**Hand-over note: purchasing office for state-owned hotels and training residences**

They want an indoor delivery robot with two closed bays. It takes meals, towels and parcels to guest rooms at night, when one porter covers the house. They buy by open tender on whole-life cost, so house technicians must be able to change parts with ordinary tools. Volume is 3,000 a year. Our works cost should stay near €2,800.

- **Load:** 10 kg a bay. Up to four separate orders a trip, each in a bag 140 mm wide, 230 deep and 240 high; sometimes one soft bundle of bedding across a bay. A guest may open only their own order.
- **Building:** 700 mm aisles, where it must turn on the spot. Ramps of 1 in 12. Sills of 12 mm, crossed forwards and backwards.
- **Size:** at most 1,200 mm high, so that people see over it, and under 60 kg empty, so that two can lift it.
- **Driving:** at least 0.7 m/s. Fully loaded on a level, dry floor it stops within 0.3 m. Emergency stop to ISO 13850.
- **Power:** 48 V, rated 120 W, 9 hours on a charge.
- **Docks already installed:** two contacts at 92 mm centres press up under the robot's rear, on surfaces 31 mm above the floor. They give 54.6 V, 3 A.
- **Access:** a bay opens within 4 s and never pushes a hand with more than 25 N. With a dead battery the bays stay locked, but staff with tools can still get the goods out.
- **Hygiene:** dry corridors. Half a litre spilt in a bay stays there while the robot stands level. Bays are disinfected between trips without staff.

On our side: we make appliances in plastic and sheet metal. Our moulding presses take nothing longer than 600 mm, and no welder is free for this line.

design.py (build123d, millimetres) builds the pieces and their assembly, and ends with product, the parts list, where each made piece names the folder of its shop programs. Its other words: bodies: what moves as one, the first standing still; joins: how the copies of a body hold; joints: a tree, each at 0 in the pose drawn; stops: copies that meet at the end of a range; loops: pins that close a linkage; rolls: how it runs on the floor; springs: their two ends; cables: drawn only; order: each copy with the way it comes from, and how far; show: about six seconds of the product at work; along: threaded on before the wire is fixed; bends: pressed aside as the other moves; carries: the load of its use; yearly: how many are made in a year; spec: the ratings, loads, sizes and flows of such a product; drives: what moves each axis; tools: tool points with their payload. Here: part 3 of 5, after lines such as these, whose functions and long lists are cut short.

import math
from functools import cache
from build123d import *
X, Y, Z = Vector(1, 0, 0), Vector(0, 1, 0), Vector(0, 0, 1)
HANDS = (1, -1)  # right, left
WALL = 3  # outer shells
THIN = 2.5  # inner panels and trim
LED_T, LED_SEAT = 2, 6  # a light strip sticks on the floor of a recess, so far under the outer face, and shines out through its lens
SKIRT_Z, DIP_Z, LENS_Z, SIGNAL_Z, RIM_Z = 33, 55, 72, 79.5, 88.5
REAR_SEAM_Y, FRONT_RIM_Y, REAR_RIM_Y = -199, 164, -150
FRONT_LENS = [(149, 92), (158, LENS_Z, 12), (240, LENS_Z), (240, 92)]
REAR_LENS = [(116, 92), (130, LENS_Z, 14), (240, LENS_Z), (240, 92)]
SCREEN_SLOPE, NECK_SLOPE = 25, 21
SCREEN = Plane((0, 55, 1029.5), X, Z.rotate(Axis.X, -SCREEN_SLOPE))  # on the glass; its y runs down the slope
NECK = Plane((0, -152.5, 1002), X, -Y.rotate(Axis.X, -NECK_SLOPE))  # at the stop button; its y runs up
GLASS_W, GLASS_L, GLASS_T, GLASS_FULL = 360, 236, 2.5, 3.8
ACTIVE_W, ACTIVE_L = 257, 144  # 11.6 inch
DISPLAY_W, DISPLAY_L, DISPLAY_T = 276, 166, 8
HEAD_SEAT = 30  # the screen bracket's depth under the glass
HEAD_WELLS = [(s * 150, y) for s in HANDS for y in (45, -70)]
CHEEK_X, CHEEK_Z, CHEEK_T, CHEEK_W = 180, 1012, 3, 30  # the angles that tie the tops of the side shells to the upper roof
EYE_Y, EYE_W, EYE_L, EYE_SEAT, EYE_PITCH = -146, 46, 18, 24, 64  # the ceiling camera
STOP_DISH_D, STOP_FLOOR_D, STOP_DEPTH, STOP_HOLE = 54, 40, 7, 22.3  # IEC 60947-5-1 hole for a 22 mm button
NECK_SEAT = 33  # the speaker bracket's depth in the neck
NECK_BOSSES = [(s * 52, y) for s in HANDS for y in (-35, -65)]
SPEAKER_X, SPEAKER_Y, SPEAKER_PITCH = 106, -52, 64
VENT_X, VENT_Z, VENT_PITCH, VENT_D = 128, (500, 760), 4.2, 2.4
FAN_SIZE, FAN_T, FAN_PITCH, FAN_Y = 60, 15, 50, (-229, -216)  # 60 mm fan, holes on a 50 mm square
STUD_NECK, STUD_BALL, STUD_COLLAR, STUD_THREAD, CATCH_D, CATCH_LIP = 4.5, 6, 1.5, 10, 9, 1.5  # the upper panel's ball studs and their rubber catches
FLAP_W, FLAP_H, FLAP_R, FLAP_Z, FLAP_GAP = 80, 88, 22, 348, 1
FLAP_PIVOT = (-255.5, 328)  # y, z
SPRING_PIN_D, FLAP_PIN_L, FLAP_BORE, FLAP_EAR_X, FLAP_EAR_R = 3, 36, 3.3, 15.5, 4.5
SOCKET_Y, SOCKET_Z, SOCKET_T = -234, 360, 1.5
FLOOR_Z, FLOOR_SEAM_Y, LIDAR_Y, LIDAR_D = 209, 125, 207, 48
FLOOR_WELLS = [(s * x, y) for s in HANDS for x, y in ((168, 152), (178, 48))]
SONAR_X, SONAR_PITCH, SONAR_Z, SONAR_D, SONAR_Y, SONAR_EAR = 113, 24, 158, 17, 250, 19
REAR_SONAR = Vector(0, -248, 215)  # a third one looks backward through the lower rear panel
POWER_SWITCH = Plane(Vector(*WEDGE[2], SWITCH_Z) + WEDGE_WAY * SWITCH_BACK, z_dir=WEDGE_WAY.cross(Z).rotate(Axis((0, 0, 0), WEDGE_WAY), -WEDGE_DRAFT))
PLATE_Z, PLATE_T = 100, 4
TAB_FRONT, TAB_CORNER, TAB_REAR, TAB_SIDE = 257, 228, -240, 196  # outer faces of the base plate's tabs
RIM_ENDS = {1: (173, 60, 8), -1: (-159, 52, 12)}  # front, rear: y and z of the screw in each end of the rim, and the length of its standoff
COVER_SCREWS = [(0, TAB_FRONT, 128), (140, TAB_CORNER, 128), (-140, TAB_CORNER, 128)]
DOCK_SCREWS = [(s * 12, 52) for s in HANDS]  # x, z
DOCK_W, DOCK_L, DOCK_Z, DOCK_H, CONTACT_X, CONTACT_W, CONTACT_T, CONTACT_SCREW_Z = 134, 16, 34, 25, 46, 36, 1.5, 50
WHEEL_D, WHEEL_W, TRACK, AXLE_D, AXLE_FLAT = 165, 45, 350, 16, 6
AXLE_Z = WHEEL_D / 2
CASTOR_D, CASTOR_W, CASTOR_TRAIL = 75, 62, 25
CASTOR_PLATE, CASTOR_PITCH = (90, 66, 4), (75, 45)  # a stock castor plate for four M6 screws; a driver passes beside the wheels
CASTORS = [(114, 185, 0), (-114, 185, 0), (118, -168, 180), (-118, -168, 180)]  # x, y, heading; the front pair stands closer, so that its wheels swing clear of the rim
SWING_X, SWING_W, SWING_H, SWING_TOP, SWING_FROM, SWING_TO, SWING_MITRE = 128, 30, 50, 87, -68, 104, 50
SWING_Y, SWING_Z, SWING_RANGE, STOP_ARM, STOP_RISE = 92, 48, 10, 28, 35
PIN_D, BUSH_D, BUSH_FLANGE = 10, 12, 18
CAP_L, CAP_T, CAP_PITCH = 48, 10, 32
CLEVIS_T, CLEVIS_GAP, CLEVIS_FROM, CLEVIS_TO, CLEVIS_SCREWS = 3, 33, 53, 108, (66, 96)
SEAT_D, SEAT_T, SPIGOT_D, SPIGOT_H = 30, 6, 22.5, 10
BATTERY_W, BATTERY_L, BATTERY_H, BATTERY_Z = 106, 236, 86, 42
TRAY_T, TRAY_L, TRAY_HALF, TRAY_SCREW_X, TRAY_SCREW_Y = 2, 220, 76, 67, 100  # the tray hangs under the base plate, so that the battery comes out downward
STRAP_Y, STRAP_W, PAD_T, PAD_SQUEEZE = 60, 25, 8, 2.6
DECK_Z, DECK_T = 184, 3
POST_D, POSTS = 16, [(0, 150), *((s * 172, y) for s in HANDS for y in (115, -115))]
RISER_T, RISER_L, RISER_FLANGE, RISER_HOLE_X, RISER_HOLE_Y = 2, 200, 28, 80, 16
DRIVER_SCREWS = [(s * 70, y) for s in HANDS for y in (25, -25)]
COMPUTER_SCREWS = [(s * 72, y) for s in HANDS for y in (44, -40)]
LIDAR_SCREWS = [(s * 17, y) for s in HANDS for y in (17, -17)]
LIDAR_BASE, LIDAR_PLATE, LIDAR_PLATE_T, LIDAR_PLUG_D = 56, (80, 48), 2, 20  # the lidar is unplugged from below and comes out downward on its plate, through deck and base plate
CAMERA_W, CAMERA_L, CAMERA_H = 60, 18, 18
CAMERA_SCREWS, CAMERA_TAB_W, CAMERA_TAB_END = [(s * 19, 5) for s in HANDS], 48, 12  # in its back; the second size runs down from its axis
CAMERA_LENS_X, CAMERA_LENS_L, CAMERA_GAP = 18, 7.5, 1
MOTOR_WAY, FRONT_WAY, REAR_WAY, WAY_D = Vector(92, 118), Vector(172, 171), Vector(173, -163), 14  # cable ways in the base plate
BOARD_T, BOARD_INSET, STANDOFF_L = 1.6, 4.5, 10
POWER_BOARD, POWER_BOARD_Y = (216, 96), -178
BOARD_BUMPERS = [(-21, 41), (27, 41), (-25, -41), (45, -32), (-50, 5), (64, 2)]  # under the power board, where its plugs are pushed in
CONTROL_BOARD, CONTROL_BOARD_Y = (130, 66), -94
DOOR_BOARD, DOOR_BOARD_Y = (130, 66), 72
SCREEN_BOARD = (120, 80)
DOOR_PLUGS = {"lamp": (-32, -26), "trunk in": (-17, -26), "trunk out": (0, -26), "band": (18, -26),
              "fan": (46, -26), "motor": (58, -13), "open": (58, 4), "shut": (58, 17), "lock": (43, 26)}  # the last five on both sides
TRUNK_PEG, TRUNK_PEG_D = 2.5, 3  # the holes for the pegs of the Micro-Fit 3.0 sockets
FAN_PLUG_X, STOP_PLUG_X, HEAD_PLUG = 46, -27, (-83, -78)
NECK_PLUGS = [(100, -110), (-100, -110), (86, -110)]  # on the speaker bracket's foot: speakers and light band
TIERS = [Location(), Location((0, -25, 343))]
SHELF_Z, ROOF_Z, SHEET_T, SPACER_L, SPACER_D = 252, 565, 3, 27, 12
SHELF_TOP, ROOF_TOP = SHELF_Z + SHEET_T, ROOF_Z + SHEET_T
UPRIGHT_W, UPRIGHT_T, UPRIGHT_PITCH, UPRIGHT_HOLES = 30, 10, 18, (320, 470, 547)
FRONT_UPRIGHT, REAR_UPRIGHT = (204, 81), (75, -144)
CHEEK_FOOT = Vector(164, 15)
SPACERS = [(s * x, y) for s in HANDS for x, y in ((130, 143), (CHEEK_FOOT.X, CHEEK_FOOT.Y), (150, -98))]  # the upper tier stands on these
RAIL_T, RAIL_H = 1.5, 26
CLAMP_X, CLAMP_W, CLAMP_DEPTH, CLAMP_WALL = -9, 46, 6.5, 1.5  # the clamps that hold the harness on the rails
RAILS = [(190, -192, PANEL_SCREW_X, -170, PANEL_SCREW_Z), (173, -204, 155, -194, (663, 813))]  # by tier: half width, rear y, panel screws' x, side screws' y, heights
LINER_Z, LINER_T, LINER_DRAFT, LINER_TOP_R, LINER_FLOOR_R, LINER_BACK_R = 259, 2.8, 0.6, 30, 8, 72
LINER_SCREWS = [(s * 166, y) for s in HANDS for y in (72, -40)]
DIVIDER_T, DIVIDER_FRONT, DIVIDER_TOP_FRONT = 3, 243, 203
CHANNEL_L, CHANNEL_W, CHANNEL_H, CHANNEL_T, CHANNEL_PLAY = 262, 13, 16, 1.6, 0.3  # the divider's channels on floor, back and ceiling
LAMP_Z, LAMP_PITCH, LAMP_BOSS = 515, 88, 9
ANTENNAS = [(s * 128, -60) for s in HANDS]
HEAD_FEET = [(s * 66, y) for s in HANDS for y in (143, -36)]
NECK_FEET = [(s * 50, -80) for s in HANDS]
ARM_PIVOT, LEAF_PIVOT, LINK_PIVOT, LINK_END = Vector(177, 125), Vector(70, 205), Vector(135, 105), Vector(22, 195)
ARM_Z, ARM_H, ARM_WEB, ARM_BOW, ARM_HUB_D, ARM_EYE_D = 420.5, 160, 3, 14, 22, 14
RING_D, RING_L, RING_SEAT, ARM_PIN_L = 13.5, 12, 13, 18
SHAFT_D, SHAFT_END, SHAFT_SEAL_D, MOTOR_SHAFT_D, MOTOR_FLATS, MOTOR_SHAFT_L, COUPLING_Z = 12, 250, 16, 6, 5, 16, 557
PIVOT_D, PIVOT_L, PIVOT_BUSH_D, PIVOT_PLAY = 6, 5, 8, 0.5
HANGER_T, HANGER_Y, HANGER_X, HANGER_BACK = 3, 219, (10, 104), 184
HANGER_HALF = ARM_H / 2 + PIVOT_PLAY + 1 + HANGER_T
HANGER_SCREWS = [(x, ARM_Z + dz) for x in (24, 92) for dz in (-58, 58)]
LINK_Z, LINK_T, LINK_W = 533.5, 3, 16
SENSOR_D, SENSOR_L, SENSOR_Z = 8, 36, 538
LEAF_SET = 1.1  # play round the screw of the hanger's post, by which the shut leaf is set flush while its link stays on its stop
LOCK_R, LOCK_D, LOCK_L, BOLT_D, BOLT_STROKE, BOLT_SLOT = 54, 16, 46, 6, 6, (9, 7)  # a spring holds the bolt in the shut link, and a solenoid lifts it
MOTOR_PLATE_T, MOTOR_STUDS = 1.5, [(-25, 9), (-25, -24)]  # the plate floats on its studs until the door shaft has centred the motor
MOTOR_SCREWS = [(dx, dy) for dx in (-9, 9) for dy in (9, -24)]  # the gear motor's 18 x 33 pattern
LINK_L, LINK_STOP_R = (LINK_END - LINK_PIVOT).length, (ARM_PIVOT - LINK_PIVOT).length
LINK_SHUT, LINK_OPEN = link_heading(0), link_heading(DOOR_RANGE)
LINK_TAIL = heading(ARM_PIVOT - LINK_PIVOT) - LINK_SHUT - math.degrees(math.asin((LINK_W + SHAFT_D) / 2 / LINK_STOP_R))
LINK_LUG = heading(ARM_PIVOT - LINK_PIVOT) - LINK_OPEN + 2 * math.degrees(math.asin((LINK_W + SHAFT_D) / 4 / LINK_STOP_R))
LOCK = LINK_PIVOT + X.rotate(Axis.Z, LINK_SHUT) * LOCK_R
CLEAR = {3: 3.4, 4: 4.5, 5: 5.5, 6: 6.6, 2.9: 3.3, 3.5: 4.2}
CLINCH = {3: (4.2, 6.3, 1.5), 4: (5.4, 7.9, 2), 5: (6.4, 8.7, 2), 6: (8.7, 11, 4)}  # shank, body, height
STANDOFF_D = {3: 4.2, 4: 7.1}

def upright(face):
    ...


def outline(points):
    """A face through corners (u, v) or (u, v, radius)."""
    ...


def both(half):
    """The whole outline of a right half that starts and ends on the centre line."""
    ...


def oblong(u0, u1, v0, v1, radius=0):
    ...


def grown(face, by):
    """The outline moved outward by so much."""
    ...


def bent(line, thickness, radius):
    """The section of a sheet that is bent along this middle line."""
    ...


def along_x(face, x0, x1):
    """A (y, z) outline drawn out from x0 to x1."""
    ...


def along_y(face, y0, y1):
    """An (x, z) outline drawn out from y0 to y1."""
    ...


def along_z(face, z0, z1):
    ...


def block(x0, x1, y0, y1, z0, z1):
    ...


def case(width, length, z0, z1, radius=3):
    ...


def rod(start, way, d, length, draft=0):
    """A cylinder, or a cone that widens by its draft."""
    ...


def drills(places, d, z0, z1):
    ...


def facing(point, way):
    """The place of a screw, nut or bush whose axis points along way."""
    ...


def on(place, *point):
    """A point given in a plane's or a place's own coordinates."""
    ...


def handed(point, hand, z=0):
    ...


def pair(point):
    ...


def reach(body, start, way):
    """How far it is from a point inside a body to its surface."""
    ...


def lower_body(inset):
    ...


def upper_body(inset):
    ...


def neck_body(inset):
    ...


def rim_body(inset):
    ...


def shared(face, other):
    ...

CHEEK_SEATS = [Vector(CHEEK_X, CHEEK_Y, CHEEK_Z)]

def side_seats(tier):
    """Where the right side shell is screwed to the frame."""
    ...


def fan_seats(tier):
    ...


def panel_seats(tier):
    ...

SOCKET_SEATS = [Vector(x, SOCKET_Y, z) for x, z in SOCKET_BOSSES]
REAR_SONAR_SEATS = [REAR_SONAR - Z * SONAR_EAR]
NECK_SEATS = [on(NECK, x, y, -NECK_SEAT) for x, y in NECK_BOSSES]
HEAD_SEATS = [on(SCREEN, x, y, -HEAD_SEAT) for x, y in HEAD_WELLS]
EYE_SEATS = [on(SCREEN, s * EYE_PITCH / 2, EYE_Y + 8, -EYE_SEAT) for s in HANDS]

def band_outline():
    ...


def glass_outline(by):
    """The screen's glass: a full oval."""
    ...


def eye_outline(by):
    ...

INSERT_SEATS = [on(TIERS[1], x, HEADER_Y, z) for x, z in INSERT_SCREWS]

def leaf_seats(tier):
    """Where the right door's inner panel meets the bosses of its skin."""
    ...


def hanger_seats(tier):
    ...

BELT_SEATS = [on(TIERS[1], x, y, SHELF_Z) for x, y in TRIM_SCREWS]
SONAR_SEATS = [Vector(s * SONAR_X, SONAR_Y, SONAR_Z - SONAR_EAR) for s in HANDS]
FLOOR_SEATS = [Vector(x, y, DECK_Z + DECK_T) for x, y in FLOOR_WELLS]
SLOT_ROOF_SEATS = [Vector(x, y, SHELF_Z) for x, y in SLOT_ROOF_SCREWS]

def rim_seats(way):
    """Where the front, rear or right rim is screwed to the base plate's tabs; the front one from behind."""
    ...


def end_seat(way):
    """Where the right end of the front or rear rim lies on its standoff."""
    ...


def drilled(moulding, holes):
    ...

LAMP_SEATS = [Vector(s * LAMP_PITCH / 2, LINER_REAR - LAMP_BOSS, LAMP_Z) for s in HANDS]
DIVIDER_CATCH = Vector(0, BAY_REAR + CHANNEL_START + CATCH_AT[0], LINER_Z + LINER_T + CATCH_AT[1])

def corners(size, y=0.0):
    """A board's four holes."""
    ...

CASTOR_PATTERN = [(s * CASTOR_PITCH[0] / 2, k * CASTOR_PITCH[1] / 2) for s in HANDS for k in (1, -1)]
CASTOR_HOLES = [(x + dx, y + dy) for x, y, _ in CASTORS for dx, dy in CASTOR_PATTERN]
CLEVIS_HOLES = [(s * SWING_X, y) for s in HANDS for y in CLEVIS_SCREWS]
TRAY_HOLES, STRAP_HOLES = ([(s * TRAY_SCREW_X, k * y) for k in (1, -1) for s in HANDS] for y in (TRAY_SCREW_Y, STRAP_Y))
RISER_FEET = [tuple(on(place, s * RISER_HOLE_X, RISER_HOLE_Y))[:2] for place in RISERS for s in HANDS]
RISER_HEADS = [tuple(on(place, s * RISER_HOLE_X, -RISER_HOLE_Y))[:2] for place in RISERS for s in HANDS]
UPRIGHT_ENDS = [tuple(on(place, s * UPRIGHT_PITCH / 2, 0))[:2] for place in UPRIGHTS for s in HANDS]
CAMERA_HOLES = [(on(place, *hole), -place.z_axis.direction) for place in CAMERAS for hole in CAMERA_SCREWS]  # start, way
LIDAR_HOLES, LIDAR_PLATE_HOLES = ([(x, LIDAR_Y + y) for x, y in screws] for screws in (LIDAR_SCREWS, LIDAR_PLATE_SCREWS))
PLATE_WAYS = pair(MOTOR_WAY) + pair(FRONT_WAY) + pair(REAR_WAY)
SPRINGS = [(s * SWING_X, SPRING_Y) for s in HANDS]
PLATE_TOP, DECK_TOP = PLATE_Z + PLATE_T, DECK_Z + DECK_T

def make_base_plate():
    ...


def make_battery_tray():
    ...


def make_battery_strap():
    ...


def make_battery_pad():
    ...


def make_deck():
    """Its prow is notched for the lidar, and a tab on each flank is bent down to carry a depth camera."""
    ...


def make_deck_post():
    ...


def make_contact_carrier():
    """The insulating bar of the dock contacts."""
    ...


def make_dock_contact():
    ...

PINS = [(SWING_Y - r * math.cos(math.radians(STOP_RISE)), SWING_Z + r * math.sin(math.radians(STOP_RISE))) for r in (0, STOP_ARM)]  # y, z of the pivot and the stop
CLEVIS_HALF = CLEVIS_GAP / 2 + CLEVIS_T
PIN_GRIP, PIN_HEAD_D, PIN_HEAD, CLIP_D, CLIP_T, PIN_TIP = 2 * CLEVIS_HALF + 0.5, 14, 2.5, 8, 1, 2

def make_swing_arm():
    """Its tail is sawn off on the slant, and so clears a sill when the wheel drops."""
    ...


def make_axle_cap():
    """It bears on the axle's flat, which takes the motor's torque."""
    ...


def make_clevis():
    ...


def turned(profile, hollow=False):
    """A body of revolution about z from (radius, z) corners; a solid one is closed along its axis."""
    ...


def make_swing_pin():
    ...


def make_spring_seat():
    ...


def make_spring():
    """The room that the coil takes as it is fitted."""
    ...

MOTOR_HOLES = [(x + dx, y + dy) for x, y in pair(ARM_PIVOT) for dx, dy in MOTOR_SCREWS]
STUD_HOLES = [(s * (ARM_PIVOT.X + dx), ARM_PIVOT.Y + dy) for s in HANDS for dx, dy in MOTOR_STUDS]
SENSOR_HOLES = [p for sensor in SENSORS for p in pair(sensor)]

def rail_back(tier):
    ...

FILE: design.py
def rail(tier):
    """A channel behind the liner that carries the side shells and the rear panel."""
    half, rear, x, y, _ = RAILS[tier]
    back, side, end = rail_back(tier) - RAIL_T / 2, half - RAIL_T / 2, rear + RAIL_T / 2
    with BuildPart() as part:
        add(along_z(bent([(11 - x, end), (-side, end), (-side, back), (side, back), (side, end), (x - 11, end)], RAIL_T, RAIL_T), -RAIL_H / 2, RAIL_H / 2))
        for s in HANDS:
            add([rod((s * REAR_UPRIGHT[0], back + 2, 0), -Y, CLINCH[4][0], 4), rod((s * half, y, 0), -X * s, CLEAR[3.5], RAIL_T),
                 rod((s * x, rear, 0), Y, CATCH_D if tier else CLINCH[4][0], RAIL_T)], mode=Mode.SUBTRACT)
    return part.part


def make_lower_rail():
    return rail(0)


def make_upper_rail():
    return rail(1)


def make_socket_plate():
    """It holds the charging socket and the flap's pin; the tongue at its top stops the shut flap, and its lower edge the open one."""
    y, z = FLAP_PIVOT
    middle, top, ear = SOCKET_Y + SOCKET_T / 2, FLAP_Z + FLAP_H / 2 - 8, FLAP_EAR_X + SOCKET_T / 2
    flap = -reach(lower_body(WALL), (0, 0, top), -Y)
    with BuildPart() as part:
        add(along_y(outline(both([(0, z - FLAP_EAR_R), (FLAP_EAR_X - 3, z - FLAP_EAR_R), (FLAP_EAR_X - 3, z + 15, 3), (58, z + 15, 5), (58, top - 2.25, 5), (0, top - 2.25)])), SOCKET_Y, SOCKET_Y + SOCKET_T))
        add(along_x(bent([(middle, top - 8), (middle, top), (flap, top)], SOCKET_T, SOCKET_T), -8, 8))
        ears = along_z(bent([(-ear, y - 10), (-ear, middle), (ear, middle), (ear, y - 10)], SOCKET_T, SOCKET_T), z - 10, z + 10)
        add(ears.intersect(along_x(oblong(y - FLAP_EAR_R + 0.3, SOCKET_Y + 10, z - FLAP_EAR_R, z + FLAP_EAR_R, 4.1), -30, 30)).solids())
        add([rod((-30, y, z), X, SPRING_PIN_D, 60), rod((0, SOCKET_Y, SOCKET_Z), Y, 16.2, SOCKET_T), *[rod(p, Y, CLEAR[3.5], SOCKET_T) for p in SOCKET_SEATS]], mode=Mode.SUBTRACT)
    return part.part


HEAD_T, HEAD_Z = 2, on(TIERS[1], 0, 0, ROOF_TOP).Z
HEAD_FOOT_HOLES, NECK_FOOT_HOLES, CHEEK_FOOT_HOLES = ([tuple(on(TIERS[1], x, y))[:2] for x, y in feet] for feet in (HEAD_FEET, NECK_FEET, pair(CHEEK_FOOT)))
SPEAKER_HOLES = [(s * SPEAKER_X + k * SPEAKER_PITCH / 2, SPEAKER_Y) for s in HANDS for k in (1, -1)]
SCREEN_BOARD_Y, SCREEN_WAY, SCREEN_WAY_D = 10, Vector(90, -40), 30
LEG_Y = (HEAD_FOOT_HOLES[0][1] - 15, HEAD_FOOT_HOLES[1][1] + 15)  # the screen bracket's legs
LEG_OPENING, NECK_OPENING = oblong(-60, 60, HEAD_Z + 12, HEAD_Z + 42, 10), oblong(-32, 32, -70, -40, 10)


def make_screen_bracket():
    middle, foot = on(SCREEN, 0, 0, -HEAD_SEAT - HEAD_T / 2), HEAD_Z + HEAD_T / 2
    top = lambda y: (y, middle.Z - (y - middle.Y) * math.tan(math.radians(SCREEN_SLOPE)))
    front, rear = LEG_Y
    with BuildPart() as part:
        add(along_x(bent([(front + 25, foot), (front, foot), top(front), top(rear), (rear, foot), (rear - 25, foot)], HEAD_T, HEAD_T), -160, 160))
        add(along_y(outline(both([(0, 900), (80, 900), (80, 935, 10), (160, 955, 5), (160, 1080), (0, 1080)])), -200, 200), mode=Mode.INTERSECT)
        add(along_y(LEG_OPENING, -200, 200), mode=Mode.SUBTRACT)
        add(drills(HEAD_FOOT_HOLES, CLINCH[5][0], HEAD_Z, HEAD_Z + HEAD_T), mode=Mode.SUBTRACT)
        for places, d in ((HEAD_WELLS, CLINCH[4][0]), (corners(SCREEN_BOARD, SCREEN_BOARD_Y), STANDOFF_D[3]), (pair(SCREEN_WAY), SCREEN_WAY_D)):
            add([SCREEN * hole for hole in drills(places, d, -HEAD_SEAT - HEAD_T, -HEAD_SEAT)], mode=Mode.SUBTRACT)
    return part.part


def make_cheek_bracket():
    """It serves either hand."""
    x, z = CHEEK_X - CHEEK_T / 2, HEAD_Z + CHEEK_T / 2
    with BuildPart() as part:
        add(along_y(bent([(CHEEK_FOOT.X - 11, z), (x, z), (x, CHEEK_Z + 9)], CHEEK_T, CHEEK_T), -CHEEK_W / 2, CHEEK_W / 2))
        add([rod((CHEEK_FOOT.X, 0, HEAD_Z), Z, CLINCH[5][0], CHEEK_T), rod((CHEEK_X, 0, CHEEK_Z), -X, CLEAR[3.5], CHEEK_T)], mode=Mode.SUBTRACT)
    return part.part

def make_speaker_bracket():
    top, foot = on(NECK, 0, -24, -NECK_SEAT - HEAD_T / 2), HEAD_Z + HEAD_T / 2
    heel = top.Y - (top.Z - foot) * math.tan(math.radians(NECK_SLOPE))
    with BuildPart() as part:
        add(along_x(bent([(NECK_FOOT_HOLES[0][1] + 10, foot), (heel, foot), (top.Y, top.Z)], HEAD_T, HEAD_T), -146, 146))
        add(NECK * along_z(NECK_OPENING, -NECK_SEAT - HEAD_T, -NECK_SEAT), mode=Mode.SUBTRACT)
        add(drills(NECK_FOOT_HOLES, CLEAR[4], HEAD_Z, HEAD_Z + HEAD_T), mode=Mode.SUBTRACT)
        for places, d in ((NECK_BOSSES, CLEAR[3.5]), (SPEAKER_HOLES, CLINCH[3][0])):
            add([NECK * hole for hole in drills(places, d, -NECK_SEAT - HEAD_T, -NECK_SEAT)], mode=Mode.SUBTRACT)
    return part.part


# ---------------------------------------------------------------- door linkage
ARM_BORE, ARM_PORT, ARM_TAP = SHAFT_D + 0.8, 4.2, 12  # the bore stays as extruded, well clear of the shaft
ARM_PIN_Z = [ARM_Z + k * (ARM_H / 2 + SPRING_PIN_D / 2 + play) for k, play in ((-1, 0.04), (1, 0.8))]  # the arm rests on the lower of two cross pins


def arm_section():
    """The door arm's profile: a hub on the shaft, a bowed web and the eye for the leaf."""
    chord = LEAF_PIVOT - ARM_PIVOT
    bow = ARM_PIVOT + chord / 2 + chord.normalized().cross(Z) * ARM_BOW
    with BuildSketch() as section:
        with BuildLine():
            ThreePointArc(ARM_PIVOT, bow, LEAF_PIVOT)
        trace(line_width=ARM_WEB)
        for centre, outside, inside in ((ARM_PIVOT, ARM_HUB_D, ARM_BORE), (LEAF_PIVOT, ARM_EYE_D, ARM_PORT)):
            with Locations(centre):
                Circle(outside / 2)
                Circle(inside / 2, mode=Mode.SUBTRACT)
    return upright(section.sketch.faces()[0])


def make_door_arm():
    low, high = ARM_Z - ARM_H / 2, ARM_Z + ARM_H / 2
    with BuildPart() as part:
        add(along_z(arm_section(), low, high))
        add([rod(LEAF_PIVOT + Z * z, way, 5, ARM_TAP) for z, way in ((low, Z), (high, -Z))], mode=Mode.SUBTRACT)
        for z, way in ((low, Z), (high, -Z)):  # the seats of the tolerance rings, with their lead-in
            add([rod(ARM_PIVOT + Z * z, way, RING_D, RING_SEAT), rod(ARM_PIVOT + Z * z + way * 0.5, -way, RING_D, 0.5, 45)], mode=Mode.SUBTRACT)
    return part.part


SHAFT_TOP, JOURNAL_D = ROOF_TOP - 0.5, PIN_D - 0.06
SHAFT_SHOULDERS = (SHELF_TOP + 1, ROOF_Z - 1.6)
SHAFT_SOCKET_L, SHAFT_BORE_L, SHAFT_MOUTH_D, SHAFT_CENTRE_D, SHAFT_LEAD, SHOULDER_LEAD = 15, 20, 7, 4, 1, 0.2
SHAFT_RELIEF_D, SHAFT_LANDS = SHAFT_D - 0.2, (ARM_Z - ARM_H / 2, ARM_Z + ARM_H / 2)  # outside the arm the shaft is thinner, so that each ring slides freely up to its seat
SHAFT_ENDS = [[(JOURNAL_D / 2 - SHAFT_LEAD, end), (JOURNAL_D / 2, end + k * SHAFT_LEAD), (JOURNAL_D / 2, shoulder), (SHAFT_RELIEF_D / 2 - SHOULDER_LEAD, shoulder),
               (SHAFT_RELIEF_D / 2, shoulder + k * SHAFT_LEAD), (SHAFT_RELIEF_D / 2, land), (SHAFT_D / 2, land + k * SHAFT_LEAD)]
              for end, shoulder, land, k in zip((SHAFT_END, SHAFT_TOP), SHAFT_SHOULDERS, SHAFT_LANDS, (1, -1))]


def two_flats():
    """The section of the gear motor's shaft."""
    return upright(shared(Face(Wire.make_circle(MOTOR_SHAFT_D / 2)), oblong(-5, 5, -MOTOR_FLATS / 2, MOTOR_FLATS / 2)))


def make_door_shaft():
    """. The broached socket carries the gear motor's torque on two flats; the set screw only takes up the play."""
    with BuildPart() as part:
        add(turned([(0, SHAFT_END + SHAFT_CENTRE_D / 2), (SHAFT_CENTRE_D / 2, SHAFT_END), *SHAFT_ENDS[0], *SHAFT_ENDS[1][::-1], (0, SHAFT_TOP)], hollow=True))
        add([rod((0, 0, SHAFT_TOP), -Z, MOTOR_FLATS, SHAFT_BORE_L), rod((0, 0, SHAFT_TOP - 2), Z, SHAFT_MOUTH_D - 4, 2, 45)], mode=Mode.SUBTRACT)
        add([along_z(two_flats(), SHAFT_TOP - SHAFT_SOCKET_L, SHAFT_TOP), rod((0, 0, COUPLING_Z), Y, 4, SHAFT_D)], mode=Mode.SUBTRACT)
        add([rod((0, -SHAFT_D, z), Y, SPRING_PIN_D, 2 * SHAFT_D) for z in ARM_PIN_Z], mode=Mode.SUBTRACT)
    return part.part


def make_leaf_hanger():
    """. Both flanges have both holes, so that it serves either hand."""
    y, half = HANGER_Y - HANGER_T / 2, HANGER_HALF - HANGER_T / 2
    plan = outline([(HANGER_X[0], HANGER_Y + 5), (HANGER_X[0], HANGER_BACK, 10), (45, HANGER_BACK, 10), (82, 194, 10), (HANGER_X[1], 211, 3), (HANGER_X[1], HANGER_Y + 5)])
    with BuildPart() as part:
        add(along_x(bent([(HANGER_BACK, ARM_Z - half), (y, ARM_Z - half), (y, ARM_Z + half), (HANGER_BACK, ARM_Z + half)], HANGER_T, HANGER_T), *HANGER_X))
        add(along_z(plan, ARM_Z - 100, ARM_Z + 100), mode=Mode.INTERSECT)
        add([rod(p + Z * (ARM_Z - 100), Z, d, 200) for p, d in ((LEAF_PIVOT, PIVOT_BUSH_D), (LINK_END, CLEAR[5] + LEAF_SET))], mode=Mode.SUBTRACT)
        add([rod((x, HANGER_Y, z), -Y, CLEAR[3.5], HANGER_T) for x, z in HANGER_SCREWS], mode=Mode.SUBTRACT)
    return part.part


def make_guide_link():
    """. Its tail and its lug are the door's stops, and its slot takes the lock's bolt. It serves the left door upside down."""
    tail, lug = (X.rotate(Axis.Z, angle) * LINK_STOP_R for angle in (LINK_TAIL, LINK_LUG))
    with BuildPart() as part:
        with BuildSketch() as blank:
            SlotCenterPoint((LINK_L / 2, 0), (LINK_L, 0), LINK_W)
            SlotCenterPoint(tail / 2, tail, LINK_W)
            with Locations(lug):
                Circle(LINK_W / 2)
            fillet([v for v in blank.vertices() if abs(v.Y + LINK_W / 2) < 1e-4 and v.X < LINK_L - 1], 3)
            with Locations((0, 0), (LINK_L, 0)):
                Circle(PIVOT_BUSH_D / 2, mode=Mode.SUBTRACT)
            with Locations((LOCK_R, 0)):
                SlotOverall(*BOLT_SLOT, mode=Mode.SUBTRACT)
        extrude(amount=LINK_T)
    return part.part


# ---------------------------------------------------------------- circuit boards
def bare_board(size):
    with BuildPart() as part:
        with BuildSketch():
            RectangleRounded(*size, 3)
            with Locations(*corners(size)):
                Circle(1.6, mode=Mode.SUBTRACT)
        extrude(amount=BOARD_T)
    return part.part


def make_power_board():
    return bare_board(POWER_BOARD)


def make_control_board():
    return bare_board(CONTROL_BOARD)


def make_door_board():
    pegs = [Vector(DOOR_PLUGS[name]) - Y * TRUNK_PEG for name in ("trunk in", "trunk out")]
    return drilled(bare_board(DOOR_BOARD), [(p, Z, TRUNK_PEG_D, BOARD_T) for p in pegs])


# ---------------------------------------------------------------- standard parts
def hexagon(across, z0, z1):
    return along_z(outline([tuple(X.rotate(Axis.Z, 60 * k) * across / math.sqrt(3))[:2] for k in range(6)]), z0, z1)


def headed(profile, socket):
    """A screw with a hexagon socket in its top."""
    top = profile[0][1]
    with BuildPart() as part:
        add(turned(profile))
        add(hexagon(socket, top - 0.5 * socket, top), mode=Mode.SUBTRACT)
    return part.part


@cache
def button_screw(d, length):
    """ISO 7380."""
    head, high, key = {3: (5.7, 1.65, 2), 4: (7.6, 2.2, 2.5), 5: (9.5, 2.75, 3), 6: (10.5, 3.3, 4)}[d]
    return headed([(0.62 * key, high), (0.45 * head, 0.4 * high), (head / 2, 0.15 * high), (head / 2, 0), (d / 2, 0), (d / 2, 0.12 * d - length), (0.38 * d, -length)], key)


def cap_screw(d, length):
    """ISO 4762."""
    return headed([(0.75 * d, d), (d * 5 / 6, 0.9 * d), (d * 5 / 6, 0), (d / 2, 0), (d / 2, 0.1 * d - length), (0.4 * d, -length)], d * 5 / 6)


@cache
def tapping_screw(d, length):
    head, high = 1.9 * d, 0.83 * d
    return turned([(0.33 * head, high), (head / 2, 0.55 * high), (head / 2, 0), (d / 2, 0), (d / 2, 0.8 * d - length), (0.1 * d, -length)])


def set_screw(d, length):
    """ISO 4026."""
    return headed([(d / 2, 0), (d / 2, 0.12 * d - length), (0.38 * d, -length)], d / 2)


def shoulder_screw():
    """A 6 mm shoulder over an M5 thread."""
    return headed([(4.6, 4.5), (5, 4), (5, 0), (PIVOT_D / 2 - 0.02, 0), (PIVOT_D / 2 - 0.02, -PIVOT_L), (2.5, -PIVOT_L), (2.5, -PIVOT_L - 7.5), (2, -PIVOT_L - 8)], 3)


def ring(inside, *steps):
    """A turned ring about z from (outside diameter, from z, to z) steps."""
    return turned([(inside / 2, steps[0][1]), *((d / 2, z) for d, z0, z1 in steps for z in (z0, z1)), (inside / 2, steps[-1][2])], hollow=True)


@cache
def clinch_nut(d):
    shank, body, high = CLINCH[d]
    return ring(d, (shank, -0.9, 0), (body, 0, high))


@cache
def standoff(d, length):
    return ring(d, (STANDOFF_D[d], 0, length))


def flanged_bush(bore, length):
    """A plain plastic bush, 0.08 tight in its seat, with its bore as fitted; its flange stands on z = 0."""
    return ring(bore + 0.04, (bore + 2.08, 1 - length, 0), ({6: 12, 10: BUSH_FLANGE}[bore], 0, 1))


def thin_nut(d, across, high):
    with BuildPart() as part:
        add(hexagon(across, 0, high))
        add(rod((0, 0, 0), Z, d, high), mode=Mode.SUBTRACT)
    return part.part


def lock_nut():
    """ISO 10511, M4."""
    return unit([hexagon(7, 0, 3.2), turned([(3.3, 3.2), (2.8, 5)])], [rod((0, 0, 0), Z, 4, 5)])


def o_ring(bore, cord):
    with BuildPart() as part:
        Torus((bore + cord) / 2, cord / 2)
    return part.part


def spring_pin(length):
    """ISO 8752; its slit is left out."""
    r = SPRING_PIN_D / 2 + 0.04
    return turned([(0.9, 0), (r - 0.3, 0), (r, 0.6), (r, length - 0.6), (r - 0.3, length), (0.9, length)], hollow=True)


def e_clip():
    """DIN 6799, for an 8 mm groove."""
    with BuildPart() as part:
        add(ring(CLIP_D, (16, 0, CLIP_T)))
        add(block(0, 10, -3.3, 3.3, 0, CLIP_T), mode=Mode.SUBTRACT)
    return part.part


def unit(solids, hollows=()):
    """A bought unit, drawn by its outside."""
    with BuildPart() as part:
        add(list(solids))
        if hollows:
            add(list(hollows), mode=Mode.SUBTRACT)
    return part.part


def edging(opening, thickness):
    """A rubber channel round a cable opening in a sheet that stands on z = 0; its butt joint is left out."""
    return unit([along_z(opening, 0, thickness), *(along_z(grown(opening, 0.8), z, z + 1) for z in (-1, thickness))], [along_z(grown(opening, -1), -1, thickness + 1)])


def clinch_stud():
    """M4 x 12; its head lies flush in the sheet's far face."""
    return turned([(2, 0), (2, 11.5), (1.5, 12)])


def ball_stud():
    neck = STUD_COLLAR + 2 * CATCH_LIP + RAIL_T
    return unit([hexagon(8, 0, STUD_COLLAR), turned([(1.5, neck + 4), (STUD_BALL / 2, neck + 2), (STUD_BALL / 2, neck + 0.5), (STUD_NECK / 2, neck), (STUD_NECK / 2, 0), (1.75, 0),
                                                     (1.75, 2.5 - STUD_THREAD), (0.4, -STUD_THREAD)])])


def blanking_plug(d, thickness):
    """For a hole in a wall that stands on z = 0."""
    return turned([(d / 2 + 1, thickness + 1), (d / 2 + 2, thickness), (d / 2, thickness), (d / 2, 0), (d / 2 + 0.6, 0), (d / 2 - 0.4, -0.9)])


def inline_plug(width, length, high):
    """A latched plug in its socket, which sticks on z = 0; the leads run along y."""
    return unit([block(-width / 2, width / 2, -length / 4, length / 2, 0, high), block(0.7 - width / 2, width / 2 - 0.7, -length / 2, 0, 0.7, high - 0.7), block(-2, 2, 1 - length / 2, 0, high - 1, high + 1.5)])


def cable_clamp():
    """It sticks on z = 0; its lid is drawn shut."""
    outer, inner = (oblong(-CLAMP_W / 2 - wall, CLAMP_W / 2 + wall, CLAMP_WALL - wall, CLAMP_WALL + CLAMP_DEPTH + wall, 0.5 + wall / 2) for wall in (CLAMP_WALL, 0))
    return unit([along_y(outer, -8, 8)], [along_y(inner, -8, 8)])


AXLE_END = TRACK / 2 - SWING_X + SWING_W / 2 + 3
HUB_D = 135


def hub_stator():
    """The hub motor's axle with its wound stator; z is outward from the middle of the tyre."""
    collar = SWING_X + SWING_W / 2 - TRACK / 2
    axle = turned([(AXLE_D / 2 - 0.5, -AXLE_END), (AXLE_D / 2, 0.5 - AXLE_END), (AXLE_D / 2, collar), (10, collar), (10, -15), (56, -15), (56, 13), (7.5, 13), (7.5, 19)])
    return unit([axle], [block(-10, 10, AXLE_FLAT, 10, -AXLE_END, collar)])


def hub_rotor():
    side = WHEEL_W / 2
    return turned([(10.05, -side), (HUB_D / 2 - 12, -side), (HUB_D / 2 - 9, 3 - side), (HUB_D / 2, 3 - side), (HUB_D / 2, side - 3), (HUB_D / 2 - 9, side - 3), (HUB_D / 2 - 12, side), (0, side),
                   (0, 19.2), (7.55, 19.2), (7.55, 13.2), (56.6, 13.2), (56.6, -15.2), (10.05, -15.2)], hollow=True)


def tyre():
    side = WHEEL_W / 2
    return turned([(HUB_D / 2, 3 - side), (HUB_D / 2 + 3, -side), (WHEEL_D / 2, -side, 7), (WHEEL_D / 2, side, 7), (HUB_D / 2 + 3, side), (HUB_D / 2, side - 3)], hollow=True)


CASTOR_Z = PLATE_Z - CASTOR_PLATE[2]


def castor_plate():
    return unit([case(*CASTOR_PLATE[:2], CASTOR_Z, PLATE_Z, 7), turned([(21, CASTOR_Z), (21, 89), (6, 89), (6, 72), (8, 72), (8, 69)])], drills(CASTOR_PATTERN, CLEAR[6], CASTOR_Z, PLATE_Z))


def castor_fork():
    axle = (CASTOR_TRAIL, CASTOR_D / 2)
    web = outline([(-12, 80), (-12, 52, 10), (axle[0] - 6, 22, 12), (axle[0] + 24, 26, 14), (axle[0] + 22, 68, 20), (18, 80)])
    return unit([along_x(web, -8.5, 8.5), rod((0, 0, 78), Z, 44, 10.9)], [turned([(6.05, 90), (6.05, 72.1), (8.1, 72.1), (8.1, 68.8)]), rod((-10, *axle), X, 8.1, 20)])


def castor_wheels():
    r, side = CASTOR_D / 2, CASTOR_W / 2
    half = [(9, side - 1), (11, side - 4), (r - 11, side - 4), (r - 9, side), (r, side, 4), (r, 9, 4), (4, 9)]
    return turned([*half, *((p[0], -p[1], *p[2:]) for p in half[::-1])])


def battery():
    return unit([case(BATTERY_W, BATTERY_L, 0, BATTERY_H, 6)])


def flanged_box(width, length, high):
    """A metal case with cooling ribs, on a flange 3 thick with a row of holes at each side."""
    half, holes = width / 2 - 14, DRIVER_SCREWS + COMPUTER_SCREWS
    grooves = [block(8 * k - 2, 8 * k + 2, -length, length, high - 5, high) for k in range(-7, 8)]
    return unit([case(width, length, 0, 3), case(2 * half, length, 3, high)], [*grooves, *drills(holes, CLEAR[3], 0, 3)])


def lidar():
    top = 241 - DECK_Z
    return unit([case(LIDAR_BASE, LIDAR_BASE, 0, 21, 12), turned([(LIDAR_D / 2, 21), (LIDAR_D / 2, 27), (LIDAR_D / 2 - 2, top, 2)])], drills(LIDAR_SCREWS, 3, 0, 8))


def depth_camera():
    """Its back is at z = 0, and it looks along z."""
    return unit([case(CAMERA_W, CAMERA_H, 0, CAMERA_L), *drills([(k * CAMERA_LENS_X, 0) for k in (-1, 0, 1)], 9, CAMERA_L, CAMERA_L + CAMERA_LENS_L)], drills(CAMERA_SCREWS, 3, 0, 8))


def sonar():
    """Two transducers on one case; z is forward and y down."""
    return unit([case(54, 24, -12, 0), block(-5, 5, 0, SONAR_EAR + 4, -2, 0), *drills([(s * SONAR_PITCH / 2, 0) for s in HANDS], SONAR_D - 0.6, 0, 12)], drills([(0, SONAR_EAR)], CLEAR[2.9], -2, 0))


def gear_motor():
    """A worm gear case and its motor and encoder, which point to the rear; the output shaft is at the origin."""
    return unit([along_z(oblong(-16, 16, -31, 15, 4), 0, 22), rod((0, -31, 12.5), -Y, 24.4, 31), rod((0, -62, 12.5), -Y, 22, 9)],
                [*drills(MOTOR_SCREWS, 3, 0, 6), rod((0, 0, 0), Z, MOTOR_SHAFT_D + 0.05, 5), rod((0, 0, 5), Z, 14.2, 10.2)])


def gear_motor_shaft():
    bar = turned([(MOTOR_SHAFT_D / 2 - 1, -MOTOR_SHAFT_L), (MOTOR_SHAFT_D / 2 - 0.02, 1 - MOTOR_SHAFT_L), (MOTOR_SHAFT_D / 2 - 0.02, 5.1), (7, 5.1), (7, 15.1)])
    return unit([bar], [block(-5, 5, k * (MOTOR_FLATS / 2 - 0.02), k * 5, -MOTOR_SHAFT_L, -1) for k in (1, -1)])


def lock_body():
    """A threaded solenoid whose face is at z = 0."""
    return unit([rod((0, 0, 0), Z, LOCK_D, LOCK_L)], [rod((0, 0, 0), Z, BOLT_D + 0.1, 10), rod((0, 0, 10), Z, 8.1, 16 + BOLT_STROKE)])


def lock_bolt():
    """Thrown by its spring, as it is without current."""
    return turned([(BOLT_D / 2 - 0.5, -BOLT_STROKE), (BOLT_D / 2, 1 - BOLT_STROKE), (BOLT_D / 2, 10), (4, 10), (4, 26)])


def fan():
    holes = [(s * FAN_PITCH / 2, k * FAN_PITCH / 2) for s in HANDS for k in (1, -1)]
    blades = [Rot(Z=k * 360 / 7) * Pos(0, 0, 7) * Rot(X=35) * block(10, 27, -6.5, 6.5, -0.5, 0.5) for k in range(7)]
    struts = [Rot(Z=45 + 90 * k) * block(0, 30, -1.5, 1.5, FAN_T - 2, FAN_T) for k in range(4)]
    return unit([case(FAN_SIZE, FAN_SIZE, 0, FAN_T, 4).cut(rod((0, 0, 0), Z, FAN_SIZE - 3, FAN_T)), rod((0, 0, 2), Z, 26, FAN_T - 2), *blades, *struts], drills(holes, 4.3, 0, FAN_T))


def uv_lamp():
    return unit([case(LAMP_PITCH + 10, 22, 0, 2), case(LAMP_PITCH - 12, 20, 0.5 - LAMP_BOSS, 0)], drills([(s * LAMP_PITCH / 2, 0) for s in HANDS], CLEAR[2.9], 0, 2))


def speaker():
    return unit([case(SPEAKER_PITCH + 10, 12, 0, 2), case(54, 36, 0, 13, 10)], [rod((0, 0, 11), Z, 28, 2), *drills([(s * SPEAKER_PITCH / 2, 0) for s in HANDS], CLEAR[3], 0, 2)])


def screen_computer():
    return unit([bare_board(SCREEN_BOARD), case(46, 46, BOARD_T, 10, 1), *[block(x, x + 15, -40, -24, BOARD_T, 8.6) for x in (-45, -24, 9, 30)]])


def screen_glass():
    return unit([along_z(glass_outline(0), -GLASS_T, 0)], [case(ACTIVE_W, ACTIVE_L, -GLASS_T, 0, 0)])


def screen_panel():
    return unit([case(ACTIVE_W, ACTIVE_L, -GLASS_T, 0, 0), case(DISPLAY_W, DISPLAY_L, -GLASS_T - DISPLAY_T, -GLASS_T)])


def ceiling_camera():
    """Its oval window lies flush in the top of the head."""
    y = EYE_Y + 8
    nose = (SCREEN * along_z(eye_outline(0), -EYE_SEAT, 0)).intersect(upper_body(0)).solids()[0]
    body = [block(-EYE_PITCH / 2 - 5, EYE_PITCH / 2 + 5, y - 5, y + 5, -EYE_SEAT - 2, -EYE_SEAT), block(-24, 24, EYE_Y - 10, y + 8, -EYE_SEAT - 12, -EYE_SEAT + 1)]
    return unit([nose, *(SCREEN * solid for solid in body)], [rod(p, -SCREEN.z_dir, CLEAR[2.9], 2) for p in EYE_SEATS])


def stop_switch():
    """The bezel, threaded neck and two contact blocks of a 22 mm stop button; z = 0 is the panel's face."""
    return turned([(6, 9), (14, 9), (19.5, 3), (19.5, 0), (11, 0), (11, -14), (10, -14), (10, -40)])


def stop_knob():
    return turned([(15, 24, 4), (15, 15), (9, 12), (6, 12), (6, 9)])


def panel_part(d, head, high, depth):
    """A switch or socket with a head and a threaded body; z = 0 is the panel's face."""
    return turned([(head / 2 - 1, high), (head / 2, high - 1), (head / 2, 0), (d / 2, 0), (d / 2, -depth)])


def charging_socket():
    return unit([panel_part(16, 19, 7, 16)], [rod((0, 0, 0.5), Z, 12.5, 7).cut(*drills([(s * 3, 0) for s in HANDS], 1.5, 0, 5))])


ANTENNA_STUD = 7


def antenna():
    return turned([(4, 62, 3), (5, 12), (6, 10), (6, 0), (3, 0), (3, -ANTENNA_STUD)])


def collision_strip():
    return unit([rim_body(-5.5).intersect(block(-250, 250, FRONT_RIM_Y + 1, 300, SKIRT_Z + 1, 50)).solids()[0]], [rim_body(0)])


@cache
def signal_lights(front):
    x, y0, y1 = (FRONT_LENS[1][0], FRONT_RIM_Y + 3, 300) if front else (REAR_LENS[1][0], REAR_RIM_Y - 36, -300)
    return unit([rim_body(LED_SEAT - LED_T).intersect(block(x + 6, 250, y0, y1, SIGNAL_Z - 4, SIGNAL_Z + 4)).solids()[0]], [rim_body(LED_SEAT)])


def band_lights():
    return unit([neck_body(LED_SEAT - LED_T).intersect(along_x(shared(grown(band_outline(), -6), oblong(-200, -30, 900, 1100)), -250, 250)).solids()[0]], [neck_body(LED_SEAT)])


# ---------------------------------------------------------------- where the copies go
def up(places, z):
    return [facing((x, y, z), Z) for x, y, *_ in places]


def down(places, z):
    return [facing((x, y, z), -Z) for x, y, *_ in places]


def toward(points, way, back=0.0):
    """Places whose axes point along way, so far along it from the points."""
    return [facing(Vector(p) + way * back, way) for p in points]


def mirrored(points, way, back=0.0):
    """The same on the right and on the left."""
    flip = lambda v, s: Vector(s * v.X, v.Y, v.Z)
    return [place for s in HANDS for place in toward([flip(Vector(p), s) for p in points], flip(way, s), back)]


def tiered(places):
    return [tier * place for tier in TIERS for place in places]


SIDES = ("right", "left")
DOORS = [(tier, s, f"{level} {side}") for tier, level in enumerate(("lower", "upper")) for s, side in zip(HANDS, SIDES)]
FLIP = {1: Location(), -1: Pos(Z=2 * ARM_Z) * Rot(Y=180)}  # arm and hanger serve the left door upside down
HUBS = [Pos(s * TRACK / 2, 0, AXLE_Z) * Rot(Z=90 - s * 90) * Plane.YZ.location for s in HANDS]
CASTOR_PLACES = [Location((x, y, 0), turn) for x, y, turn in CASTORS]
CASTOR_AXLES = [place * Pos(0, CASTOR_TRAIL, CASTOR_D / 2) * Rot(Y=90) for place in CASTOR_PLACES]
POWER_BOARD_Z, CONTROL_BOARD_Z, DOOR_BOARD_Z = PLATE_Z + STANDOFF_L, DECK_Z + STANDOFF_L, ROOF_Z + STANDOFF_L
SCREEN_BOARD_Z = -HEAD_SEAT - 8  # the screen computer hangs under its bracket, in reach when the head is lifted off
HANGER_TOP = ARM_Z + HANGER_HALF
FANS = [facing((s * VENT_X, y, z), Y) for y, z in zip(FAN_Y, VENT_Z) for s in HANDS]
LAMP = Location(Plane((0, LAMP_SEATS[0].Y, LAMP_Z), X, -Y))
SONARS = [*(Location(Plane((s * SONAR_X, SONAR_Y, SONAR_Z), X, Y)) for s in HANDS), Location(Plane(REAR_SONAR, -X, -Y))]
SOCKET = facing((0, SOCKET_Y, SOCKET_Z), -Y)
STOP = NECK.location * Pos(Z=-STOP_DEPTH)
SWITCH = POWER_SWITCH.location
ON_RAILS = {"Cable clamp": [(0, 0, CLAMP_X), (1, 1, CLAMP_X)], "Fan plug": [(tier, 1, s * FAN_PLUG_X) for tier in (0, 1) for s in HANDS],
            "Stop plug": [(1, 0, STOP_PLUG_X)], "Tier plug": [(1, 0, 0)]}  # tier, rail, x
MOTOR_Z = ROOF_TOP + MOTOR_PLATE_T

AT = {  # the places of fasteners and other small parts
    **{name: [Location(Plane((x, rail_back(tier) - RAIL_T, RAILS[tier][4][k]), X, -Y)) for tier, k, x in places] for name, places in ON_RAILS.items()},
    "Head plug": [SCREEN.location * Pos(*HEAD_PLUG, -HEAD_SEAT)],  # the ceiling camera's
    "Neck plug": [Pos(x, y, HEAD_Z + HEAD_T) for x, y in NECK_PLUGS],
    "Plate nut": up(CASTOR_HOLES + CLEVIS_HOLES, PLATE_TOP),
    "Castor screw": down(CASTOR_HOLES, CASTOR_Z),
    "Clevis screw": down(CLEVIS_HOLES, PLATE_Z - CLEVIS_T),
    "Grommet": up(PLATE_WAYS, PLATE_Z),
    "Tray screw": down(TRAY_HOLES, PLATE_Z - TRAY_T),
    "Strap screw": up(STRAP_HOLES, PLATE_TOP + TRAY_T),
    "Post screw": down(POSTS, PLATE_Z) + up(POSTS, DECK_TOP),
    "Board standoff": up(corners(POWER_BOARD, POWER_BOARD_Y), PLATE_Z) + up(corners(CONTROL_BOARD, CONTROL_BOARD_Y), DECK_Z) + tiered(up(corners(DOOR_BOARD, DOOR_BOARD_Y), ROOF_Z)),
    "Board bumper": up([(x, POWER_BOARD_Y + y) for x, y in BOARD_BUMPERS], PLATE_TOP),
    "Screen standoff": [SCREEN.location * p for p in down(corners(SCREEN_BOARD, SCREEN_BOARD_Y), -HEAD_SEAT)],
    "Screen grommet": [SCREEN.location * p for p in up(pair(SCREEN_WAY), -HEAD_SEAT - HEAD_T)],
    "Board screw": up(corners(POWER_BOARD, POWER_BOARD_Y), POWER_BOARD_Z + BOARD_T) + up(corners(CONTROL_BOARD, CONTROL_BOARD_Y), CONTROL_BOARD_Z + BOARD_T)
    + tiered(up(corners(DOOR_BOARD, DOOR_BOARD_Y), DOOR_BOARD_Z + BOARD_T)) + [SCREEN.location * p for p in down(corners(SCREEN_BOARD, SCREEN_BOARD_Y), SCREEN_BOARD_Z - BOARD_T)],
    "Contact screw": toward([(s * CONTACT_X + k * 10, TAB_REAR, CONTACT_SCREW_Z) for s in HANDS for k in (1, -1)], Y, CONTACT_T),
    "Carrier screw": toward([(x, TAB_REAR, z) for x, z in DOCK_SCREWS], -Y, DOCK_L),
    "Swing bush": [facing((s * SWING_X + k * SWING_W / 2, SWING_Y, SWING_Z), X * k) for s in HANDS for k in (1, -1)],
    "Cap screw": up([(s * SWING_X, k * CAP_PITCH / 2) for s in HANDS for k in (1, -1)], AXLE_Z + AXLE_FLAT + CAP_T),
    "Swing pin": mirrored([(SWING_X - CLEVIS_HALF, *pin) for pin in PINS], -X),
    "Pin clip": [Location(Plane((s * (SWING_X - CLEVIS_HALF + PIN_GRIP + 0.025), *pin), Z, X * s)) for s in HANDS for pin in PINS],
    "Spring seat": up(SPRINGS, SWING_TOP) + down(SPRINGS, DECK_Z),
    "Seat screw": up(SPRINGS, SWING_TOP + SEAT_T) + down(SPRINGS, DECK_Z - SEAT_T),
    "Deck nut": down(RISER_FEET, DECK_Z) + up(SPRINGS, DECK_TOP),
    "Floor nut": down(FLOOR_WELLS, DECK_Z),
    "Case screw": down(DRIVER_SCREWS, DECK_Z - 3) + up(COMPUTER_SCREWS, DECK_TOP + 3),
    "Sensor screw": down(LIDAR_HOLES, DECK_Z - LIDAR_PLATE_T) + [facing(p + way * DECK_T, way) for p, way in CAMERA_HOLES],
    "Lidar screw": down(LIDAR_PLATE_HOLES, DECK_Z - LIDAR_PLATE_T),
    "Riser screw": up(RISER_FEET, DECK_TOP + RISER_T),
    "Riser nut": down(RISER_HEADS, SHELF_Z - RISER_T),
    "Shelf screw": up(RISER_HEADS, SHELF_TOP),

    "Floor screw": toward(FLOOR_SEATS, Z, WALL),
    "Cover screw": toward(COVER_SCREWS, -Y, PLATE_T),
    "Front rim screw": toward(rim_seats(Y), -Y, PLATE_T),
    "Sonar screw": toward(SONAR_SEATS, -Y, 2) + toward(REAR_SONAR_SEATS, Y, 2),
    "Trim screw": toward(SLOT_ROOF_SEATS + BELT_SEATS, Z, SHEET_T),
    "Upright screw": tiered(down(UPRIGHT_ENDS, SHELF_Z) + up(UPRIGHT_ENDS, ROOF_TOP)),
    "Liner standoff": tiered(up(LINER_SCREWS, SHELF_Z)),
    "Liner screw": tiered(up(LINER_SCREWS, LINER_Z + LINER_T)),
    "Floor plug": tiered(up(RISER_HEADS, LINER_Z)),
    "Shelf plug": [TIERS[1] * p for p in up(RISER_HEADS, SHELF_Z)],
    "Shaft seal": tiered(up(pair(ARM_PIVOT), LINER_Z)),
    "Divider insert": tiered(toward([DIVIDER_CATCH], X, -DIVIDER_T / 2)),
    "Divider screw": tiered(toward([DIVIDER_CATCH], X, DIVIDER_T / 2 + CHANNEL_PLAY + CHANNEL_T)),
    "Lamp screw": tiered(toward(LAMP_SEATS, -Y, 2)),
    "Insert screw": toward(INSERT_SEATS, -Y, LINER_T),
    "Shaft bush": tiered(up(pair(ARM_PIVOT), SHELF_TOP) + down(pair(ARM_PIVOT), ROOF_Z)),
    "Spacer": up(SPACERS, ROOF_TOP) + tiered(down(pair(LINK_PIVOT), ROOF_Z)) + tiered(up(pair(LINK_END), HANGER_TOP)),
    "Spacer screw": down(SPACERS, ROOF_Z) + up(SPACERS, ROOF_TOP + SPACER_L + SHEET_T) + tiered(up(pair(LINK_PIVOT), ROOF_TOP)) + tiered(down(pair(LINK_END), HANGER_TOP - HANGER_T)),
    "Motor screw": tiered(down(MOTOR_HOLES, ROOF_TOP)),
    "Motor stud": tiered(up(STUD_HOLES, ROOF_Z)),
    "Motor nut": tiered(up(STUD_HOLES, MOTOR_Z)),
    "Door lock": tiered(up(pair(LOCK), SENSOR_Z)),
    "Lock nut": tiered(up(pair(LOCK), ROOF_TOP)),
    "Door sensor": tiered(up(SENSOR_HOLES, SENSOR_Z)),
    "Sensor nut": tiered(up(SENSOR_HOLES, ROOF_TOP)),
    "Tolerance ring": tiered([facing((x, y, ARM_Z + k * (ARM_H / 2 - RING_SEAT)), Z * k) for x, y in pair(ARM_PIVOT) for k in (1, -1)]),
    "Arm pin": tiered(toward([(x, y, z) for x, y in pair(ARM_PIVOT) for z in ARM_PIN_Z], -Y, -ARM_PIN_L / 2)),
    "Coupling set screw": tiered(toward([(x, y, COUPLING_Z) for x, y in pair(ARM_PIVOT)], Y, 2.5 + 4)),
    "Leaf bush": tiered([facing((x, y, ARM_Z + k * (HANGER_HALF - HANGER_T)), -Z * k) for x, y in pair(LEAF_PIVOT) for k in (1, -1)]),
    "Leaf pivot": tiered([facing((x, y, ARM_Z + k * (ARM_H / 2 + PIVOT_L)), Z * k) for x, y in pair(LEAF_PIVOT) for k in (1, -1)]),
    "Link bush": tiered([p for s in HANDS for p in (facing(handed(LINK_PIVOT, s, LINK_Z + LINK_T), Z), facing(handed(LINK_END, s, LINK_Z), -Z))]),
    "Link pivot": tiered([p for s in HANDS for p in (facing(handed(LINK_PIVOT, s, ROOF_Z - SPACER_L - PIVOT_L), -Z), facing(handed(LINK_END, s, HANGER_TOP + SPACER_L + PIVOT_L), Z))]),
    "Rail nut": [facing((s * REAR_UPRIGHT[0], rail_back(tier) - RAIL_T, z), -Y) for tier in (0, 1) for z in RAILS[tier][4] for s in HANDS],
    "Rail screw": [facing((s * REAR_UPRIGHT[0], rail_back(tier) + UPRIGHT_T, z), Y) for tier in (0, 1) for z in RAILS[tier][4] for s in HANDS],
    "Panel nut": toward(panel_seats(0), Y, RAIL_T),
    "Panel screw": toward(panel_seats(0), -Y, WALL),
    "Panel stud": toward(panel_seats(1), Y),
    "Panel catch": toward(panel_seats(1), -Y, -STUD_COLLAR - CATCH_LIP - RAIL_T),
    "Fan screw": toward(fan_seats(0) + fan_seats(1), Y, FAN_T),
    "Socket plate screw": toward(SOCKET_SEATS, Y, SOCKET_T),
    "Antenna nut": [TIERS[1] * p for p in down(ANTENNAS, ROOF_Z)],
    "Bracket nut": down(NECK_FOOT_HOLES, HEAD_Z - SHEET_T),
    "Bracket screw": up(NECK_FOOT_HOLES, HEAD_Z + HEAD_T),
    "Foot nut": up(CHEEK_FOOT_HOLES, HEAD_Z + CHEEK_T) + up(HEAD_FOOT_HOLES, HEAD_Z + HEAD_T),
    "Foot screw": down(CHEEK_FOOT_HOLES + HEAD_FOOT_HOLES, HEAD_Z - SHEET_T),
    "Neck screw": toward(NECK_SEATS, -NECK.z_dir, HEAD_T),
    "Speaker nut": toward([on(NECK, x, y, -NECK_SEAT) for x, y in SPEAKER_HOLES], -NECK.z_dir, HEAD_T),
    "Speaker screw": toward([on(NECK, x, y, -NECK_SEAT) for x, y in SPEAKER_HOLES], NECK.z_dir, 2),
    "Cheek screw": mirrored(CHEEK_SEATS, -X, CHEEK_T),
    "Head nut": toward(HEAD_SEATS, -SCREEN.z_dir, HEAD_T),
    "Head screw": toward(HEAD_SEATS, SCREEN.z_dir, WALL),
    "Camera screw": toward(EYE_SEATS, -SCREEN.z_dir, 2),
    "Rim screw": toward(rim_seats(-Y), -Y, WALL) + mirrored([*rim_seats(X), end_seat(Y), end_seat(-Y)], X, WALL),
    **{f"{end} rim standoff": mirrored([end_seat(way)], X, -RIM_ENDS[way.Y][2]) for end, way in (("Front", Y), ("Rear", -Y))},
    "Front shell screw": [p for tier in (0, 1) for p in mirrored(side_seats(tier)[0], -X, UPRIGHT_T)],
    "Rear shell screw": [p for tier in (0, 1) for p in mirrored(side_seats(tier)[1], -X, RAIL_T)],
    "Skirt screw": mirrored(side_seats(0)[2], -X, PLATE_T),
    "Hanger screw": [p for tier in (0, 1) for p in mirrored(hanger_seats(tier), -Y, HANGER_T)],
    "Leaf screw": [p for tier in (0, 1) for p in mirrored(leaf_seats(tier), -Y, THIN)],
}
LINKS = tiered([Pos(handed(LINK_PIVOT, s, LINK_Z + LINK_T * (s < 0))) * Rot(Y=90 - s * 90) * Rot(Z=LINK_SHUT) for s in HANDS])
MOTOR_PLATES = tiered([Pos(handed(ARM_PIVOT, s, ROOF_TOP + MOTOR_PLATE_T * (s < 0))) * Rot(Y=90 - s * 90) for s in HANDS])
MOTORS = tiered([Pos(x, y, MOTOR_Z) for x, y in pair(ARM_PIVOT)])

if __name__ == "__main__":
    def copies(piece, places):
        return [place * piece for place in places]

    assembly = Compound(children=[
        make_base_plate(),  # Base plate-1
        *copies(ring(WAY_D - 5, (WAY_D + 1.6, -2, 0), (WAY_D, 0, PLATE_T), (WAY_D + 4, PLATE_T, PLATE_T + 2)), AT["Grommet"]),  # Grommet
        *copies(clinch_nut(6), AT["Plate nut"]),  # Plate nut
        *copies(castor_plate(), CASTOR_PLACES),  # Castor plate
        *copies(castor_fork(), CASTOR_PLACES),  # Castor fork
        *copies(castor_wheels(), CASTOR_AXLES),  # Castor wheel
        *copies(button_screw(6, 12), AT["Castor screw"]),  # Castor screw, thread lock
        *copies(make_clevis(), [Pos(s * SWING_X, 0) for s in HANDS]),  # Clevis
        *copies(button_screw(6, 12), AT["Clevis screw"]),  # Clevis screw, thread lock
        *copies(make_swing_arm(), [Pos(s * SWING_X, 0) for s in HANDS]),  # Swing arm
        *copies(flanged_bush(10, 10), AT["Swing bush"]),  # Swing bush
        *copies(make_swing_pin(), AT["Swing pin"]),  # Swing pin
        *copies(e_clip(), AT["Pin clip"]),  # Pin clip
        *copies(hub_stator(), HUBS),  # Hub motor stator
        *copies(hub_rotor(), HUBS),  # Hub motor rotor
        *copies(tyre(), HUBS),  # Tyre
        *copies(make_axle_cap(), [Pos(s * SWING_X, 0, AXLE_Z + AXLE_FLAT) for s in HANDS]),  # Axle cap
        *copies(cap_screw(6, 25), AT["Cap screw"]),  # Cap screw, thread lock
        *copies(make_spring_seat(), AT["Spring seat"]),  # Spring seat
        *copies(button_screw(5, 12), AT["Seat screw"]),  # Seat screw, thread lock
        *copies(make_spring(), up(SPRINGS, SWING_TOP + SEAT_T)),  # Suspension spring
        make_battery_tray(),  # Battery tray-1
        Pos(Z=BATTERY_Z) * battery(),  # Battery-1
        *copies(make_battery_pad(), [Pos(0, k * STRAP_Y, BATTERY_Z + BATTERY_H) for k in (1, -1)]),  # Battery pad
        *copies(make_battery_strap(), [Pos(0, k * STRAP_Y) for k in (1, -1)]),  # Battery strap
        *copies(button_screw(4, 8), AT["Strap screw"]),  # Strap screw, thread lock
        *copies(button_screw(4, 8), AT["Tray screw"]),  # Tray screw, thread lock
        make_contact_carrier(),  # Contact carrier-1
        *copies(make_dock_contact(), [Pos(s * CONTACT_X, 0) for s in HANDS]),  # Dock contact
        *copies(tapping_screw(3.5, 13), AT["Contact screw"]),  # Contact screw
        *copies(button_screw(4, 20), AT["Carrier screw"]),  # Carrier screw, thread lock
        *copies(make_deck_post(), up(POSTS, PLATE_TOP)),  # Deck post
        *copies(button_screw(6, 16), AT["Post screw"]),  # Post screw, thread lock
        make_deck(),  # Deck-1
        *copies(clinch_nut(5), AT["Deck nut"]),  # Deck nut
